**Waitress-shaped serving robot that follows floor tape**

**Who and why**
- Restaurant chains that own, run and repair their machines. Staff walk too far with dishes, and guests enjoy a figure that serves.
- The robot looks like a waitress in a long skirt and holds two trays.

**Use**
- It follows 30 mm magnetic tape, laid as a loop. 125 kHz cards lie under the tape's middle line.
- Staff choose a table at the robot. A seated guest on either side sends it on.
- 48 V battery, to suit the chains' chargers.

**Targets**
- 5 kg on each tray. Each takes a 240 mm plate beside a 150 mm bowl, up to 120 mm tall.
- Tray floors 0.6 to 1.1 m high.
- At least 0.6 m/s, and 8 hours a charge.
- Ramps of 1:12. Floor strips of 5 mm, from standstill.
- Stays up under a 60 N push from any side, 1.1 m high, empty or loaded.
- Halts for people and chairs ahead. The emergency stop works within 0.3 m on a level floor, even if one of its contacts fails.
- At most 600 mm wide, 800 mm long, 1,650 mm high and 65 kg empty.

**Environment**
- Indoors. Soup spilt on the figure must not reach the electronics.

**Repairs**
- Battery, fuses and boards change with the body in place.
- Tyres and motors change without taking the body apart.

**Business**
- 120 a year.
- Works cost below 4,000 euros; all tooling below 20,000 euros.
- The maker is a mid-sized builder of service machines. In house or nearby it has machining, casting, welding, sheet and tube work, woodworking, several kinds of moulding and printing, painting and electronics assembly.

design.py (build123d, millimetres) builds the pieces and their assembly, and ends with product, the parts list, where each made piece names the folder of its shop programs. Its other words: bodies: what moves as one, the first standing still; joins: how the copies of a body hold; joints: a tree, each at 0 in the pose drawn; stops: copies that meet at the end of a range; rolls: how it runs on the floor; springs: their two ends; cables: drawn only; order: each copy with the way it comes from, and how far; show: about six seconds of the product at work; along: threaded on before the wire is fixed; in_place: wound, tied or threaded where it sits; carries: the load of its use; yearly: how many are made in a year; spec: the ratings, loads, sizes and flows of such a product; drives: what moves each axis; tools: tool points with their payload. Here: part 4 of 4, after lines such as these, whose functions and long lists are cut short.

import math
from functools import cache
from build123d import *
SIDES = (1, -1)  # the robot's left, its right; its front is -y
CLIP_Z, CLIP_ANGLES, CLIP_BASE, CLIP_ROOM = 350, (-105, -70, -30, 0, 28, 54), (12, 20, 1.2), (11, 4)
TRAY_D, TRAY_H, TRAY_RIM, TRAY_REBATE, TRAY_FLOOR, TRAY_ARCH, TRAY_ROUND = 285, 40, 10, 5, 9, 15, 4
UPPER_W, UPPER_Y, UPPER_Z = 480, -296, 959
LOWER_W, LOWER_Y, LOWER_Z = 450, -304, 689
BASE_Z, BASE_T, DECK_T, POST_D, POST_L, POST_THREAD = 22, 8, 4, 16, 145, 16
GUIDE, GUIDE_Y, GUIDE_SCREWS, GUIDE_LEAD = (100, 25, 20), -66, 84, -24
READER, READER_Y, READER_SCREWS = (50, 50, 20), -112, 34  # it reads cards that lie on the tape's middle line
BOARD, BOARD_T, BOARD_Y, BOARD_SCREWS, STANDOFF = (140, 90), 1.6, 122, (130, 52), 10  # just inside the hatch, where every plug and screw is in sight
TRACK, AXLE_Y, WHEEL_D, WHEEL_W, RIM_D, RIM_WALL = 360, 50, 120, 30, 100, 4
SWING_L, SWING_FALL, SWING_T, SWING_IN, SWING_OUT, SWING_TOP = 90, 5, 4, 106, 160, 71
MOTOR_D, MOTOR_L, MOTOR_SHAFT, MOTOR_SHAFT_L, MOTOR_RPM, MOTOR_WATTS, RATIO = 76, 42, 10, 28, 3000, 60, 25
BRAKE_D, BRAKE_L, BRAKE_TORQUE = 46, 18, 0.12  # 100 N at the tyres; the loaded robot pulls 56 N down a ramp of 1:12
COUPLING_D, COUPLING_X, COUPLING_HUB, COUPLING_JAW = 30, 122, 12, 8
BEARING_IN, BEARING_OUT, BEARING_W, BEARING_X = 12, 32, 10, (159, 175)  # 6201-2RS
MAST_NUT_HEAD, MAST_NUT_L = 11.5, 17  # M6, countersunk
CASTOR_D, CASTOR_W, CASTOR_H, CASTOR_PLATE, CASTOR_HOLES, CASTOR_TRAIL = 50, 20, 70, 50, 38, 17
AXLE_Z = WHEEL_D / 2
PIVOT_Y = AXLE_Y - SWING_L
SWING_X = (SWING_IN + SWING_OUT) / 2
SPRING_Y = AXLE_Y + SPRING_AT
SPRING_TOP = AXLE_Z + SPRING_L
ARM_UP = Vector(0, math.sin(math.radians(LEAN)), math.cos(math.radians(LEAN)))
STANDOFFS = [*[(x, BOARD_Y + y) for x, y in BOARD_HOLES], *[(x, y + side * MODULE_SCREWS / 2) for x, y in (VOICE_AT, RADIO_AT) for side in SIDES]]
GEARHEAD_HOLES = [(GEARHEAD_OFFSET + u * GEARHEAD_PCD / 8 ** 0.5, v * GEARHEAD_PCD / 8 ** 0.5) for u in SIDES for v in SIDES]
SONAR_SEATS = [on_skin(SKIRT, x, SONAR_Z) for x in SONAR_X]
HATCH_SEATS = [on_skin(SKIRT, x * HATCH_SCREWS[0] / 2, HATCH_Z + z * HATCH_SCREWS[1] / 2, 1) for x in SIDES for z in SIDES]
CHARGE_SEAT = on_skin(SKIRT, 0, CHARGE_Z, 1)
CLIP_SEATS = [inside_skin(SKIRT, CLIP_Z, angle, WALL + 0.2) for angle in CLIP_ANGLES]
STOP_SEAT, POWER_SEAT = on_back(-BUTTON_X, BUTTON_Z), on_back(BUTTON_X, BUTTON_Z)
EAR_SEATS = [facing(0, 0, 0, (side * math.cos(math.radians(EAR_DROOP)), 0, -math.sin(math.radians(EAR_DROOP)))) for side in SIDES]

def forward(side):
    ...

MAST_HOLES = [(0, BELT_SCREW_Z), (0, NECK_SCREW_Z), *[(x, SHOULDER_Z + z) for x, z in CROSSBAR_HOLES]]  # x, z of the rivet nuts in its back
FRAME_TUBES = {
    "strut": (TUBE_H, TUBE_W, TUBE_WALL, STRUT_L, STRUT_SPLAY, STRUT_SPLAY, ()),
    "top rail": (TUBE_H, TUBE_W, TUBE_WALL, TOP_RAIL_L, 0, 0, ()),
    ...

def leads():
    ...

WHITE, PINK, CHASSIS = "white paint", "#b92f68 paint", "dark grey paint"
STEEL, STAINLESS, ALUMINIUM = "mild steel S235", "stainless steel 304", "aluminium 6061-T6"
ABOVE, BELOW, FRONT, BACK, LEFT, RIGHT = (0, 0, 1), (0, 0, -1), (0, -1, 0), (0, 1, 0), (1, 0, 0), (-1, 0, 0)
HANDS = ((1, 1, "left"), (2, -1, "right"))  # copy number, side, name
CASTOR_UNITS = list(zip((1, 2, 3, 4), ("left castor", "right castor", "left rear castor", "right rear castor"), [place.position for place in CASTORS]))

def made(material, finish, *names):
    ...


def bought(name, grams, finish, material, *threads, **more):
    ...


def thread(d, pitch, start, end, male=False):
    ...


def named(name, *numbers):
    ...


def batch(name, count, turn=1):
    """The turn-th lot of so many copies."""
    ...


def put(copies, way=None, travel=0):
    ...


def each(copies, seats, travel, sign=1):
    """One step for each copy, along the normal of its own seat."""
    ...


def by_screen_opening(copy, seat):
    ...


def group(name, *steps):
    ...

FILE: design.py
def drive_steps(k, side, name):
    outside, inside = (side, 0, 0), (-side, 0, 0)
    bearings = [[f"Bearing inner ring-{n}", f"Bearing outer ring-{n}"] for n in (2 * k - 1, 2 * k)]
    return [
        group(f"{name} axle", put(f"Axle-{k}"), put(bearings[0], inside, 30), put(bearings[1], outside, 40), put(f"Key-{2 * k - 1}", ABOVE, 10),
              put(f"Bearing housing-{k}", outside, 60), put(f"Circlip-{k}", inside, 20)),
        group(f"{name} tyred wheel", put(f"Wheel-{k}"), put(f"Tyre-{k}", outside, 50)),
        group(f"{name} pivot", put(f"Pivot block-{k}"), put(f"Bush-{2 * k - 1}", inside, 15), put(f"Bush-{2 * k}", outside, 15)),
        group(f"{name} drive", put(f"Motor cheek-{k}"), put(f"Tie plate-{k}", ABOVE, 15), put(f"Spring plate-{k}", outside, 15), put(f"Wheel cheek-{k}", outside, 15),
              put([f"Gearmotor-{k}", f"Gearmotor shaft-{k}"], inside, 35),
              put(batch("Gearhead screw", 4, k), outside, 65), put([f"Motor hub-{k}", f"Spider-{k}", f"Axle hub-{k}"], outside, 45),
              put(f"@{name} axle", outside, 25), put(batch("Housing screw", 4, k), outside, 40), put(batch("Set screw", 2, k), BELOW, 40),
              put(f"Wheel spacer-{k}", outside, 30), put(f"Key-{2 * k}", ABOVE, 10), put(f"@{name} tyred wheel", outside, 50),
              put(f"Wheel washer-{k}", outside, 10), put(f"Wheel screw-{k}", outside, 20),
              put(f"@{name} pivot", BELOW, 50), put(f"Pivot pin-{k}", outside, 65), put(f"E-clip-{k}", BELOW, 20)),
        put(f"@{name} drive", ABOVE, 80), put(named("Pivot screw", k, k + 2), BELOW, 25),
        put(f"Spring-{k}", ABOVE, 80), put(f"Spring cap-{k}", ABOVE, 80), put(f"Spring screw-{k}", ABOVE, 80)]


def castor_steps(*numbers):
    """Castors go on from below; each screw passes beside the fork."""
    return [*[put([f"Castor {part}-{k}" for part in ("plate", "fork", "wheel")], BELOW, 80) for k in numbers],
            *[{"put": [copy for k in numbers for copy in batch("Castor screw", 2, 2 * k - (side > 0))], "path": [[0, 0, -14], [8 * side, 0, 0], [0, 0, -80]]} for side in SIDES]]


def arm_steps(k, side, name):
    return [
        put(f"Shoulder block-{k}", FRONT, 60), put(batch("Block screw", 2, k), BACK, 50),
        group(f"{name} arm", put(f"{name.title()} arm core-1"), put(f"Upper arm-{k}", ARM_UP, 320), put(f"Forearm-{k}", forward(side), 340),
              put(f"{name.title()} hand-1", forward(side), 110)),
        put(f"@{name} arm", -ARM_UP, 60), put(f"Core screw-{k}", (side, 0, 0), 45),
        group(f"{name} cap", put(f"{name.title()} shoulder cap-1"), put(f"Shoulder foam-{k}", (-side, 0, 0), 30)),
        put(f"@{name} cap", (side, 0, 0), 120), put(f"Cap screw-{k}", BACK, 35)]


def switch_steps(k, side, name):
    outside, inside = (side, 0, 0), (-side, 0, 0)
    return [
        group(f"{name} box", put(f"Switch box-{k}"), put(batch("Box insert", 2, k), outside, 15), put(batch("Box sleeve", 2, k), inside, 20)),
        put(f"@{name} box", inside, 30), put(batch("Box screw", 2, k), inside, 30),
        put(f"Touch switch-{k}", outside, 25), put(batch("Switch screw", 2, k), outside, 20), put(f"Touch switch cover-{k}", outside, 20)]


def tray_steps(k, name):
    return [
        group(f"{name} tray", put(f"{name} tray bottom-1"), put(f"Tray end-{2 * k - 1}", LEFT, 20), put(f"Tray end-{2 * k}", RIGHT, 20),
              put(f"{name} tray side-1", FRONT, 20), put(f"{name} tray side-2", BACK, 20)),
        put(f"@{name} tray", FRONT, 320), put(batch("Tray screw", 4, k), BELOW, 25)]


def welds(k):
    struts = batch("Strut", 2, k)
    return [*[(strut, f"{rail}-{k}") for strut in struts for rail in ("Top rail", "Bottom rail", "Hand bar", "Switch bar")],
            *[(f"{rail}-{k}", cross) for rail, kind in (("Top rail", "Upper cross rail"), ("Bottom rail", "Cross rail")) for cross in batch(kind, 2)],
            (f"Hand plate-{k}", f"Hand bar-{k}"), (f"Hand plate-{k}", f"Hand stub-{k}"), (f"Hand stub-{k}", f"Hand bar-{k}"), (f"Sensor tab-{k}", "Cross rail-1"),
            *[(f"{plate} plate-{k}", f"{side} cheek-{k}") for plate in ("Tie", "Spring") for side in ("Motor", "Wheel")]]


def bonds(k, name):
    core, tray = f"{name.title()} arm core-1", ("Upper", "Lower")[k - 1]
    sides, ends = batch(f"{tray} tray side", 2), batch("Tray end", 2, k)
    return [(f"Tyre-{k}", f"Wheel-{k}"), (f"Upper arm-{k}", core), (f"Forearm-{k}", core), (f"Forearm-{k}", f"Upper arm-{k}"), (f"{name.title()} hand-1", core),
            (f"{name.title()} hand-1", f"Forearm-{k}"), (f"Shoulder foam-{k}", f"{name.title()} shoulder cap-1"), (f"Ear-{k}", "Head-1"), (f"Ear grille-{k}", f"Ear-{k}"), (f"Loudspeaker-{k}", f"Ear-{k}"),
            *[(rim, f"{tray} tray bottom-1") for rim in sides + ends], *[(a, b) for a in sides for b in ends]]


GEARMOTOR = (f"brushless gear motor 48 V {MOTOR_WATTS} W {MOTOR_RPM} rpm with Hall sensors, 80 mm parallel-shaft gearbox {RATIO}:1, "
             f"spring-applied brake {BRAKE_TORQUE} N m with a coil of 12 V 0.4 A")
COUPLING, CASTOR = "jaw coupling 30 x 32, keyed bores 10 and 12, spider 98 Shore A, 12.5 N m", "swivel castor, top plate 50 x 50, 50 x 20 polyurethane, offset 17, 50 kg"
STOP, POWER = "emergency stop button 22 mm, 40 mm head, twist release, 2 NC", "panel push button 19 mm, latching, flush, 5 A"
ARM_CONNECTOR, HEAD_CONNECTOR = (f"wire-to-wire connector, {ways} ways, 3 A, keyed and latching, its socket on a self-adhesive base" for ways in (5, 4))
TOUCH_SWITCH = "touch switch 5 V, 86 mm wall plate with snap-on cover, fixing holes 60.3 apart"
CHARGE = "round charging socket M16, 3 pins, 125 V, 7 A, for panels to 4 mm"
RAIL_UNITS = ["Minus terminal-1", "Fuse holder-1", "Breaker-1", "Relay-1", *batch("Gauge fuse", 2)]
CROSSBAR_SOCKETS, LOOM_CLIPS = [*batch("Lead socket", 2), "Head socket-1"], batch("Loom clip", len(CLIP_SEATS))
BELT_SLEEVES = ["Mast sleeve-1", *batch("Waist sleeve", 4)]
STANDARD = {"ISO7380 M8x16": ["Post screw"], "ISO7380 M5x10": ["Castor screw"], "ISO7380 M6x12": ["Drive plate screw"], "ISO7380 M4x8": ["Deck screw"],
            "ISO7045 M4x16": ["Sensor screw"], "ISO7045 M4x30": ["Carrier screw"], "ISO4762 M8x80": ["Tail screw"], "ISO4762 M6x55": ["Spring screw"], "ISO2338 4x10": ["Dowel"],
            "ISO4762 M8x55": ["Bridge screw"], "ISO7089 M8": ["Tail washer"],
            "ISO4762 M5x12": ["Gearhead screw"], "ISO4762 M4x10": ["Housing screw"], "ISO4026 M4x6": ["Set screw"], "ISO7380 M4x12": ["Wheel screw"], "DIN6799 8": ["E-clip"],
            "BEARING 6201": ["Bearing inner ring", "Bearing outer ring"], "ISO7380 M6x16": ["Pivot screw", "Rod screw"], "ISO7045 M3x6": ["Board screw"],
            "ISO4762 M8x25": ["Foot screw"], "ISO7040 M8": ["Foot nut"], "ISO7380 M6x30": ["Skirt screw", "Mast screw", "Block screw"], "ISO7380 M5x20": ["Shell screw"],
            "ISO7089 M6": ["Mast washer"], "ISO7380 M5x25": ["Screen screw"], "TAPPING 2.9x9.5": ["Eye screw"], "ISO4762 M6x30": ["Crossbar screw"],
            "ISO4762 M6x35": ["Core screw"], "ISO7380 M4x25": ["Cap screw"], "ISO7380 M6x45": ["Hand screw"],
            "ISO7045 M4x10": ["Switch screw"], "ISO7045 M4x20": ["Box screw"], "INSERT M4x8": ["Box insert"], "TAPPING 2.9x8": ["Tray screw"]}  # the floor sensors' screws are of A2 stainless, which isn't magnetic
WHEEL_TORQUE = round(MOTOR_WATTS / (MOTOR_RPM * math.pi / 30) * RATIO * 0.75, 1)  # the gearhead passes on three quarters

product = {
    "name": "Tape-following waiter robot",
    "yearly": 120,
    "pieces": {
        **made("PA6", WHITE, "Skirt", "Torso", "Head"),
        **made("ABS", WHITE, "Hatch"),
        **made("acrylic", "#0c0d10 plastic", "Visor"),
        **made("acrylic", "#2a2226 plastic", "Ear grille"),
        **made("PETG", WHITE, "Neck", "Upper arm"),
        **made("resin", WHITE, "Left hand", "Right hand"),
        **made("PETG", PINK, "Belt", "Forearm"),
        **made("resin", PINK, "Ear", "Collar", "Chest surround", "Left shoulder cap", "Right shoulder cap"),
        **made(STEEL, CHASSIS, "Base plate", "Drive plate", "Tail plate", "Middle deck", "Top deck", "Castor bridge", "Battery strap", "Battery chock"),
        **made(STEEL, "zinc steel", "Motor cheek", "Wheel cheek", "Tie plate", "Spring plate", "Crossbar", "Left arm core", "Right arm core"),
        **made("free-cutting steel 11SMnPb30", "zinc steel", "Post", "Spring rod", "Spring cap"),
        **made("steel C45", "blackened steel", "Axle", "Pivot pin"),
        **made("spring steel", "zinc steel", "Spring"),
        **made("PETG", "black plastic", "Sensor carrier", "Switch box"),
        **made("foam", "black rubber", "Screen gasket"),
        **made(ALUMINIUM, "aluminium", "Bearing housing", "Wheel", "Pivot block", "Shoulder block", "Mast", "Mast foot"),
        **made(STAINLESS, "stainless steel", *[name.capitalize() for name in FRAME_TUBES], "Hand plate", "Sensor tab"),
        **made("acacia", "acacia", "Upper tray side", "Lower tray side", "Tray end"),
        **made("plywood", "acacia", "Upper tray bottom", "Lower tray bottom"),  # the finish is that of its face veneer
        **made("FR4", "green plastic", "Main board", "Eye board"),
        # the screws of posts, castors, tail plate, drives, belt, neck, crossbar and arm cores are set with medium threadlocker, which isn't drawn
        **{name: {"bought": standard} for standard, names in STANDARD.items() for name in names},
        "Gearmotor": bought(GEARMOTOR, 2000, "black paint", "aluminium", *[thread(5, 0.8, (*spot, 0), (*spot, -10)) for spot in GEARHEAD_HOLES]),
        "Gearmotor shaft": bought(GEARMOTOR, 25, "steel", "steel"),
        **{name: bought(COUPLING, 22, "aluminium", "aluminium", thread(4, 0.7, (-COUPLING_D / 2, 0, COUPLING_HUB / 2), (-bore / 2, 0, COUPLING_HUB / 2)))
           for name, bore in (("Motor hub", MOTOR_SHAFT), ("Axle hub", BEARING_IN))},
        "Spider": bought(COUPLING, 4, "red plastic", "TPU"),
        "Tyre": bought("polyurethane tyre 120 x 30, bore 100, 85 Shore A", 122, "black rubber", "TPU"),
        "Circlip": bought("bore circlip DIN 472 32 x 1.2, groove 33.7 x 1.3", 2.3, "blackened steel", "spring steel", flexible=True),
        "Key": bought("parallel key DIN6885 A 4 x 4 x 14, steel C45", 1.7, "steel", "steel"),
        "Wheel spacer": bought("bearing spacer ring 12 x 18 x 5, steel", 5.5, "steel", "steel"),
        "Bush": bought("sintered bronze bush 10 x 14 x 10", 5, "bronze", "bronze"),
        "Wheel washer": bought("large or penny washer M4, 16 x 1.2, zinc steel", 1.8, "zinc steel", "steel"),
        **{name: bought("steel spacer sleeve M8, 8.4 x 16 x 40", 46, "zinc steel", "steel") for name in ("Bridge spacer", "Tail spacer")},
        "Glide": bought("screw-in glide 16 x 14, nylon, stud M6 x 8", 4, "black plastic", "PA6", thread(6, 1, (0, 0, 0), (0, 0, BASE_T), True)),
        "Castor plate": bought(CASTOR, 58, "zinc steel", "steel"),
        "Castor fork": bought(CASTOR, 76, "zinc steel", "steel"),
        "Castor wheel": bought(CASTOR, 36, "black rubber", "TPU"),
        "Skirt nut": bought("blind rivet nut M6, flat head, sheet 3-5.5, steel", 4.7, "zinc steel", "steel", thread(6, 1, (0, 0, -10), (0, 0, -16.5))),
        "Rivet nut": bought("blind rivet nut M5, flat head, sheet 3-5.5, steel", 2.2, "zinc steel", "steel", thread(5, 0.8, (0, 0, -9), (0, 0, -14.5))),
        "Mast nut": bought("blind rivet nut M6, countersunk head, sheet 1.7-4.5, steel", 4, "zinc steel", "steel", thread(6, 1, (0, 0, -10.5), (0, 0, -MAST_NUT_L))),
        "Lead socket": bought(ARM_CONNECTOR, 2.5, "black plastic", "PA6"),
        "Lead plug": bought(ARM_CONNECTOR, 2, "black plastic", "PA6"),
        "Head socket": bought(HEAD_CONNECTOR, 2, "white plastic", "PA6"),
        "Head plug": bought(HEAD_CONNECTOR, 1.7, "white plastic", "PA6"),
        "Loom clip": bought("self-adhesive flat cable clip 12 x 20, nylon, for a bundle 11 x 4", 0.5, "white plastic", "PA6"),
        "Mast sleeve": bought("steel spacer sleeve M6, 6.4 x 10 x 8", 2.9, "zinc steel", "steel"),
        "Waist sleeve": bought("steel spacer sleeve M5, 5.3 x 8 x 5", 1.1, "zinc steel", "steel"),
        "Box sleeve": bought("stainless spacer sleeve M4, 4.3 x 7 x 16", 3, "stainless steel", "stainless steel"),
        "Standoff": bought("male-female hexagon standoff M3 x 10 + 6, 5.5 across flats, brass", 2.2, "brass", "brass",
                           thread(3, 0.5, (0, 0, -0.75), (0, 0, -6), True), thread(3, 0.5, (0, 0, STANDOFF), (0, 0, STANDOFF - 6))),
        "Spacer": bought("aluminium round spacer M6 x 22, plain, outside 12", 4.8, "aluminium", "aluminium"),
        "Grommet": bought("push-in rubber grommet with a tapered lip, hole 20, bore 15, 4 mm panel", 2.4, "black rubber", "rubber"),
        "Cable tie": bought("cable tie 4.8 x 250, nylon, 220 N", 1.6, "black plastic", "PA6", flexible=True),
        "Strut tie": bought("cable tie 2.5 x 100, nylon, 80 N", 0.3, "black plastic", "PA6", flexible=True),
        "Chock pad": bought("foam pad 76 x 22 x 3, self-adhesive", 0.7, "black rubber", "foam"),
        "Neck foam": bought("soft foam ring 102 x 85 x 12, white, self-adhesive", 1.3, "white plastic", "foam"),
        "Shoulder foam": bought("soft foam tape 20 x 5, white, self-adhesive, cut to length", 1.1, "white plastic", "foam"),
        "Hem strip": bought("rubber edge profile 11.5 x 10, cut to length", 150, "#2b2e33 plastic", "rubber EPDM"),
        "Hatch gasket": bought("foam tape 6 x 1.5, self-adhesive, cut to length", 1, "black rubber", "foam"),
        "Waist gasket": bought("closed-cell foam tape 6 x 1.5, self-adhesive, cut to length", 0.6, "black rubber", "foam"),
        "Scarf": bought("neckerchief, folded", 30, "#4f8fd0 plastic", "fabric", flexible=True),
        "Battery": bought("lithium-ion battery pack 48 V 12 Ah with protection board and thermistor, 20 A, fused charging port with blocking diode", 4500, "#24508c plastic", "PVC"),
        "Motor driver": bought("brushless motor driver 48 V 5 A with Hall inputs, braking, enable input and fault output", 230, "black paint", "aluminium"),
        "Converter": bought("DC-DC converter 48 V to 12 V, 3 A, current-limited, potted", 200, "aluminium", "aluminium"),
        "Rail": bought("top-hat rail 35 x 7.5, EN 60715, cut to length", 42, "zinc steel", "steel"),
        "Minus terminal": bought("distribution terminal block for a 35 mm rail, 6 ways, 32 A", 40, "blue plastic", "PA6"),
        "Fuse holder": bought("fuse holder 10 x 38 for a 35 mm rail, with 15 A fuse, 80 V DC", 65, "white plastic", "PA6"),
        "Gauge fuse": bought("fuse terminal 5 x 20 for a 35 mm rail, 8 wide, with 1 A ceramic fuse, 125 V DC", 18, "grey plastic", "PA6"),
        "Breaker": bought("circuit breaker 10 A, 60 V DC, one pole, for a 35 mm rail", 110, "white plastic", "PA6"),
        "Relay": bought("power relay 20 A 60 V DC, coil 12 V 0.1 A, for a 35 mm rail", 130, "grey plastic", "PA6"),
        "Voice module": bought("voice playback module 12 V with 3 W amplifier, serial input", 14, "green plastic", "FR4"),
        "Radio module": bought("radio receiver module 433 MHz, 5 V, serial output", 12, "green plastic", "FR4"),
        "Guide sensor": bought("magnetic guide sensor, 8 points, 12 V, serial output", 90, "black plastic", "ABS",
                               *[thread(4, 0.7, (side * GUIDE_SCREWS / 2, 0, 0), (side * GUIDE_SCREWS / 2, 0, -8)) for side in SIDES]),
        "Card reader": bought("RFID card reader 125 kHz, 12 V, serial output", 70, "black plastic", "ABS",
                              *[thread(4, 0.7, (side * READER_SCREWS / 2, 0, 0), (side * READER_SCREWS / 2, 0, -8)) for side in SIDES]),
        "Sonar": bought("closed ultrasonic sensor 5 V, 58 kHz, 0.15 to 3 m, with spring clips for a 20 mm hole", 14, "black plastic", "ABS"),
        "Touch switch": bought(TOUCH_SWITCH, 55, "black plastic", "PC"),
        "Touch switch cover": bought(TOUCH_SWITCH, 30, "light grey plastic", "PC"),
        "Screen": bought("touch screen 7 inch, 12 V 5 W, serial input, for a panel", 520, "black plastic", "ABS"),
        "Loudspeaker": bought("loudspeaker 40 mm with a film cone, 4 ohm, 2 W", 11, "black plastic", "ABS"),
        "Stop button body": bought(STOP, 14, "yellow plastic", "PA6", thread(22, 1.5, (0, 0, -0.5), (0, 0, -13), True)),
        "Stop button head": bought(STOP, 14, "red plastic", "PA6"),
        "Stop button nut": bought(STOP, 4, "black plastic", "PA6", thread(22, 1.5, (0, 0, -2), (0, 0, -8))),
        "Stop button contacts": bought(STOP, 17, "black plastic", "PA6"),
        "Power button body": bought(POWER, 21.6, "stainless steel", "stainless steel", thread(19, 1, (0, 0, 0), (0, 0, -16), True)),
        "Power button": bought(POWER, 3.6, "stainless steel", "stainless steel"),
        "Power button nut": bought(POWER, 4.2, "nickel", "brass", thread(19, 1, (0, 0, -2), (0, 0, -5))),
        "Charge socket": bought(CHARGE, 10, "nickel", "zinc", thread(16, 1, (0, 0, 0), (0, 0, 11.5), True)),
        "Charge socket nut": bought(CHARGE, 1.4, "nickel", "zinc", thread(16, 1, (0, 0, 0), (0, 0, 2))),
    },
    "bodies": {
        "frame": ["Base plate-1"],
        **{f"{name} swing": [*[f"{piece}-{k}" for piece in ("Motor cheek", "Wheel cheek", "Tie plate", "Spring plate", "Gearmotor", "Bearing housing", "Circlip", "Pivot pin", "E-clip")],
                             *batch("Gearhead screw", 4, k), *batch("Housing screw", 4, k), *batch("Bearing outer ring", 2, k)] for k, _, name in HANDS},
        **{f"{name} wheel": [*[f"{piece}-{k}" for piece in ("Gearmotor shaft", "Motor hub", "Spider", "Axle hub", "Axle", "Wheel spacer", "Wheel", "Tyre", "Wheel washer", "Wheel screw")],
                             *batch("Key", 2, k), *batch("Set screw", 2, k), *batch("Bearing inner ring", 2, k)] for k, _, name in HANDS},
        **{f"{name} {part}": [f"Castor {part}-{k}"] for k, name, _ in CASTOR_UNITS for part in ("fork", "wheel")},
        "stop button": ["Stop button head-1"],
        "power button": ["Power button-1"],
    },

    "joins": [
        *[[a, b, "weld"] for a, b in (("Mast-1", "Mast foot-1"), *welds(1), *welds(2))],
        # visor, grilles and loudspeakers sit on adhesive tape that peels, so that eye board and loudspeakers can be changed
        *[[a, b, "glue"] for a, b in (("Hem strip-1", "Base plate-1"), ("Hatch gasket-1", "Skirt-1"), ("Chest surround-1", "Torso-1"), ("Head-1", "Neck-1"),
                                      ("Collar-1", "Neck-1"), ("Waist gasket-1", "Belt-1"), *[(copy, "Crossbar-1") for copy in CROSSBAR_SOCKETS],
                                      ("Screen gasket-1", "Torso-1"), *[(clip, "Skirt-1") for clip in LOOM_CLIPS], ("Mast sleeve-2", "Neck-1"),
                                      *[(sleeve, "Belt-1") for sleeve in BELT_SLEEVES], *[(sleeve, f"Switch box-{k}") for k in (1, 2) for sleeve in batch("Box sleeve", 2, k)],
                                      ("Visor-1", "Head-1"), ("Neck foam-1", "Torso-1"), *zip(batch("Chock pad", 2), batch("Battery chock", 2)),
                                      *bonds(1, "left"), *bonds(2, "right"))],
        *[[copy, f"{seat}-{k}", "press"] for k in (1, 2) for piece, seat in (("Bush", "Pivot block"), ("Bearing inner ring", "Axle"), ("Box insert", "Switch box")) for copy in batch(piece, 2, k)],
        *[[dowel, "Drive plate-1", "press"] for dowel in batch("Dowel", 4)],
        # rivet nuts are upset behind the wall
        *[[nut, shell, "crimp"] for shell, nuts in (("Skirt-1", batch("Skirt nut", 6) + batch("Rivet nut", 4)), ("Torso-1", named("Rivet nut", *range(5, 13))),
                                                     ("Mast-1", batch("Mast nut", len(MAST_HOLES)))) for nut in nuts],
        *[[sonar, seat, "snap"] for sonar, seat in zip(batch("Sonar", 5), ["Skirt-1"] * 3 + batch("Sensor tab", 2))],
        *[[unit, "Rail-1", "snap"] for unit in RAIL_UNITS],
        *[[f"Touch switch cover-{k}", f"Touch switch-{k}", "snap"] for k in (1, 2)],
        *[[f"Grommet-{k}", "Middle deck-1" if k < 3 else "Top deck-1", "snap"] for k in range(1, 8)],
        *[[tie, "Mast-1", "tie"] for tie in batch("Cable tie", 2)],
        *[[tie, f"Strut-{2 * k}", "tie"] for k in (1, 2) for tie in batch("Strut tie", 2, k)],
        ["Scarf-1", "Collar-1", "rests"],  # it is knotted round the neck, and drawn as a closed ring
    ],
    "joints": [
        *[joint for _, side, name in HANDS for joint in (
            {"name": f"{name} swing", "type": "hinge", "on": "frame", "moves": f"{name} swing", "at": [side * SWING_X, PIVOT_Y, AXLE_Z], "axis": LEFT,
             "range": [-SWING_FALL, 0]},
            {"name": f"{name} wheel", "type": "hinge", "on": f"{name} swing", "moves": f"{name} wheel", "at": [side * TRACK / 2, AXLE_Y, AXLE_Z], "axis": LEFT})],
        *[joint for _, name, (x, y, z) in CASTOR_UNITS for joint in (
            {"name": f"{name} swivel", "type": "hinge", "on": "frame", "moves": f"{name} fork", "at": [x, y, z], "axis": ABOVE},
            {"name": f"{name} wheel", "type": "hinge", "on": f"{name} fork", "moves": f"{name} wheel", "at": [x, y + CASTOR_TRAIL, z - CASTOR_H + CASTOR_D / 2], "axis": LEFT})],
        *[{"name": name, "type": "slide", "on": "frame", "moves": name, "at": list(seat.origin), "axis": FRONT, "range": [0, stroke]}
          for name, seat, stroke in (("stop button", STOP_SEAT, 5), ("power button", POWER_SEAT, 2.5))],  # both latch, and a twist frees the stop button
    ],
    "stops": [{"joint": f"{name} swing", "at": end, "between": [f"Spring plate-{k}", f"{stop}-{k}"]}
              for k, _, name in HANDS for end, stop in ((0, "Spring cap"), (-SWING_FALL, "Spring rod"))],
    "springs": [{"copy": f"Spring-{k}", "from": [f"{name} swing", [side * SWING_X, SPRING_Y, AXLE_Z]], "to": ["frame", [side * SWING_X, SPRING_Y, SPRING_TOP]]}
                for k, side, name in HANDS],
    "drives": [{"joint": f"{name} wheel", "by": [f"Gearmotor-{k}", f"Gearmotor shaft-{k}"], "rated": WHEEL_TORQUE, "peak": 2 * WHEEL_TORQUE, "speed": 6 * MOTOR_RPM / RATIO,
                "brake": True} for k, _, name in HANDS],
    "rolls": {"along": FRONT, "wheels": [*[[f"{name} wheel", f"Tyre-{k}"] for k, _, name in HANDS], *[[f"{name} wheel", f"Castor wheel-{k}"] for k, name, _ in CASTOR_UNITS[:2]]]},
    "tools": [{"on": f"{name} tray bottom-1", "at": [0, y, z + TRAY_FLOOR], "payload_kg": 5} for name, y, z in (("Upper", UPPER_Y, UPPER_Z), ("Lower", LOWER_Y, LOWER_Z))],
    "carries": [{"on": [f"{name} tray bottom-1"], "newtons": 50} for name in ("Upper", "Lower")],
    # Supply rails
    #   48 V, 20 A: battery, 15 A fuse, 10 A breaker, on wire of 1.5 mm2; minus returns by the minus terminal. The charging socket has its own lead to the battery.
    #   48 V drives, 2 x 1.6 A rated and 2 x 3.2 A peak: breaker, 20 A relay, both 5 A drivers.
    #   12 V, 3 A at most and about 1.7 A in use: breaker, power button, converter, main board. The board clamps it, and passes it on to screen, floor sensors, voice, eyes,
    #     coil and brakes.
    #   5 V, about 0.12 A: the board's regulator, for its controller, the sonars, the touch switches and the radio.
    # Loads and inputs
    #   left and right motor: its driver, by one 6 mm lead with three phases and five Hall wires; the Hall sensors are the encoder, and the driver makes the usual stops
    #   stop button: the board puts its two contacts in series; the relay's coil, the brakes and the drivers' enable inputs get their 12 V, about 0.9 A, only through both
    #   left and right brake: 12 V, 0.4 A to release, by a two-core lead from its socket; springs close it when the stop is pressed or the power fails.
    #     The tyres' grip limits the loaded robot's stop to 1.3 m/s2, and it would take 1.9 to tip it; a card before each ramp slows it to 0.3 m/s
    #   drivers: enable, speed, direction, brake, Hall pulses and fault, by a seven-core lead from the board's driver sockets
    #   gauge: wire of 1.5 mm2 from the converter's input and from the relay's output to the two 1 A gauge fuses, and thin wires from these to the board's only 48 V socket.
    #     By them the controller reads the battery's charge, finds a welded relay, and fills the drivers' capacitors through 100 ohms (0.55 A at most) before the relay closes
    #   charger: its plug bridges the charging socket's third pin to minus; a two-core lead tells the controller, which then keeps relay and brakes off
    #   guide sensor, card reader, screen: 12 V and two data lines, each by a four-core lead from its socket
    #   three skirt sonars: 5 V, trigger and echo, each by a four-core lead through the skirt's clips; they share one plug, at the hatch
    #   touch switches and tray sonars: a five-core lead up the mast to a plug behind the screen, down each arm to the switch, and on from there to the sonar
    #   voice and radio module: three-core leads from their sockets; the voice module drives both loudspeakers in series
    #   eye board: 12 V, switched by the board, by two wires, which share the head's plug with the loudspeakers' lead
    #   chassis: tied to the minus terminal by a lug under a screw of the mast's foot
    # Each lead is drawn as one round cable to its terminal, without its cores, plug or lug
    "cables": leads(),
    # leads are laid and plugged in as each deck and cover goes on, the skirt's through the hatch
    "order": [
        put("Base plate-1"), put("Hem strip-1", BELOW, 20),
        put(batch("Glide", 2), BELOW, 20),
        group("floor sensors", put("Sensor carrier-1"), put(["Guide sensor-1", "Card reader-1"], BELOW, 30), put(batch("Sensor screw", 4), ABOVE, 20)),
        put("@floor sensors", ABOVE, 30), put(batch("Carrier screw", 2), ABOVE, 35),
        group("castors", put("Castor bridge-1"), *castor_steps(1, 2)),
        put(batch("Bridge spacer", 4), ABOVE, 20), put("@castors", ABOVE, 90), put(batch("Bridge screw", 4), ABOVE, 65),
        group("rear castors", put("Tail plate-1"), *castor_steps(3, 4)),
        put(batch("Tail spacer", 4), ABOVE, 20), put(batch("Tail washer", 4), ABOVE, 20), put("@rear castors", ABOVE, 90), put(batch("Tail screw", 4), ABOVE, 90),
        group("drives", put("Drive plate-1"), put(batch("Dowel", 4) + batch("Spring rod", 2), ABOVE, 20), put(batch("Rod screw", 2), BELOW, 25),
              *drive_steps(*HANDS[0]), *drive_steps(*HANDS[1])),
        put(batch("Post", 4), ABOVE, 20), put(batch("Post screw", 4), BELOW, 25),
        group("middle", put("Middle deck-1"), put(batch("Grommet", 2), ABOVE, 15), put(batch("Post", 4, 2), ABOVE, 20), put(batch("Post screw", 4, 2), BELOW, 25)),
        put("@middle", ABOVE, 30), put(batch("Post screw", 4, 3), ABOVE, 25),
        *[group(name, put(f"Battery chock-{k}"), put(f"Chock pad-{k}", way, 10)) for k, name, way in ((1, "front chock", BACK), (2, "rear chock", FRONT))],
        put(batch("Battery strap", 2) + batch("Motor driver", 2), ABOVE, 160), put("@front chock", ABOVE, 160), put(batch("Deck screw", 8) + named("Deck screw", 13, 14), ABOVE, 20),
        group("mast", put("Mast foot-1"), put("Mast-1", ABOVE, 20), put(batch("Mast nut", len(MAST_HOLES)), BACK, 25)),
        group("top", put("Top deck-1"), put(named("Grommet", *range(3, 8)), ABOVE, 15), put("@mast", ABOVE, 20), put(batch("Foot screw", 4), ABOVE, 35),
              put(batch("Foot nut", 4), BELOW, 20), put(["Converter-1", "Rail-1", *batch("Standoff", len(STANDOFFS))], ABOVE, 20),
              put(batch("Deck screw", 4, 3), ABOVE, 20), put(RAIL_UNITS, ABOVE, 20),
              put(["Main board-1", "Voice module-1", "Radio module-1"], ABOVE, 20), put(batch("Board screw", len(STANDOFFS)), ABOVE, 20)),
        put("@top", ABOVE, 30), put(batch("Post screw", 4, 4), ABOVE, 25),
        {"put": batch("Cable tie", 2), "in_place": "tied"},
        group("skirt", put("Skirt-1"), put(batch("Skirt nut", 6), BELOW, 25), *each(batch("Rivet nut", 4), HATCH_SEATS, 25), *each(batch("Sonar", 3), SONAR_SEATS, 30),
              put("Charge socket-1", -CHARGE_SEAT.z_dir, 20), put("Charge socket nut-1", CHARGE_SEAT.z_dir, 15), put("Hatch gasket-1", BACK, 20),
              *[{"put": [clip], "path": [list(seat.z_dir * 80), [0, 0, -CLIP_Z]]} for clip, seat in zip(LOOM_CLIPS, CLIP_SEATS)]),
        put("@skirt", ABOVE, 1240), put(batch("Skirt screw", 6), BELOW, 35),
        put("@drives", BELOW, 130), put(batch("Drive plate screw", 6), BELOW, 20),
        group("belt", put("Belt-1"), put(BELT_SLEEVES[0], BACK, 120), put(BELT_SLEEVES[1:], ABOVE, 20), put("Waist gasket-1", ABOVE, 20)),
        group("torso", put("Torso-1"), put(batch("Rivet nut", 4, 2), BACK, 25), put(batch("Rivet nut", 4, 3), BELOW, 25), put("Chest surround-1", FRONT, 80),
              put("@belt", BELOW, 30), put(batch("Shell screw", 4, 2), BELOW, 45),
              put(["Stop button body-1", "Stop button head-1"], BACK, 25), by_screen_opening("Stop button nut-1", STOP_SEAT), by_screen_opening("Stop button contacts-1", STOP_SEAT),
              put(["Power button body-1", "Power button-1"], BACK, 45), by_screen_opening("Power button nut-1", POWER_SEAT)),
        put("@torso", ABOVE, 410), put("Mast washer-1", BACK, 120), put("Mast screw-1", BACK, 120),
        put("Crossbar-1", LEFT, 400), put(batch("Crossbar screw", 4) + CROSSBAR_SOCKETS, BACK, 110),
        *arm_steps(*HANDS[0]), *arm_steps(*HANDS[1]),
        put("Neck foam-1", ABOVE, 40),
        group("head", put("Neck-1"), put("Mast sleeve-2", BACK, 20), put("Collar-1", BELOW, 110),
              {"put": ["Head-1"], "path": [[0, 0, 8], [0, -40, 110]]}, put("Eye board-1", FRONT, 70), put(batch("Eye screw", 2), FRONT, 70),
              put("Visor-1", FRONT, 100), *each(batch("Ear", 2), EAR_SEATS, 20), *each(batch("Loudspeaker", 2), EAR_SEATS, 15), *each(batch("Ear grille", 2), EAR_SEATS, 10)),
        put("@head", ABOVE, 90), put("Mast washer-2", BACK, 120), put("Mast screw-2", BACK, 120),
        {"put": [*batch("Lead plug", 2), "Head plug-1"], "path": [[0, 0, 12], [0, 110, 0]]},
        put("Screen gasket-1", BACK, 40), put("Screen-1", BACK, 40), put(batch("Screen screw", 4), BACK, 35),
        {"put": ["Scarf-1"], "in_place": "tied"},
        group("tray frame", put("Bottom rail-1"), put(batch("Cross rail", 2), RIGHT, 20), put("Bottom rail-2", RIGHT, 20), put(batch("Strut", 4), ABOVE, 20),
              put(batch("Hand bar", 2) + batch("Switch bar", 2), BELOW, 30), put(batch("Top rail", 2), ABOVE, 20), put(batch("Upper cross rail", 2), ABOVE, 20),
              put(batch("Hand plate", 2), ABOVE, 20), put(batch("Hand stub", 2), BELOW, 20), put(batch("Sensor tab", 2), FRONT, 20), put(named("Sonar", 4, 5), FRONT, 30),
              *switch_steps(*HANDS[0]), *switch_steps(*HANDS[1]), {"put": batch("Strut tie", 4), "in_place": "tied"}),
        put(batch("Spacer", 4), ABOVE, 25), put("@tray frame", FRONT, 320), put(batch("Hand screw", 4), ABOVE, 48),
        *tray_steps(1, "Upper"), *tray_steps(2, "Lower"),
        put("Battery-1", BACK, 340), put("@rear chock", BACK, 80), put(named("Deck screw", 15, 16), ABOVE, 20),
        put("Hatch-1", BACK, 40), *each(batch("Shell screw", 4), HATCH_SEATS, 30),
    ],
    "show": [{"move": {"power button": 2.5}, "seconds": 0.2}, {"light": True, "seconds": 0.3}, {"move": {"roll": 700}, "seconds": 2.6},
             {"move": {"stop button": 5}, "seconds": 0.3}, {"move": {"stop button": 0}, "seconds": 0.3},
             *[{"move": {"roll": run, **{f"{name} swivel": swing for _, name, _ in CASTOR_UNITS[:2]}}, "seconds": 1.2} for run, swing in ((900, 20), (1100, 0))]],
    # the power is the draw at the motors' rated torque; under way on a level floor it is 64 W, 40 for the drives (25 N at 0.7 m/s) and 24 for the 12 V rail,
    # and 8 hours of that take 512 of the battery's 576 Wh
    "spec": {"grams": 52000, "volts": 48, "watts": 150, "run_hours": 8},
}
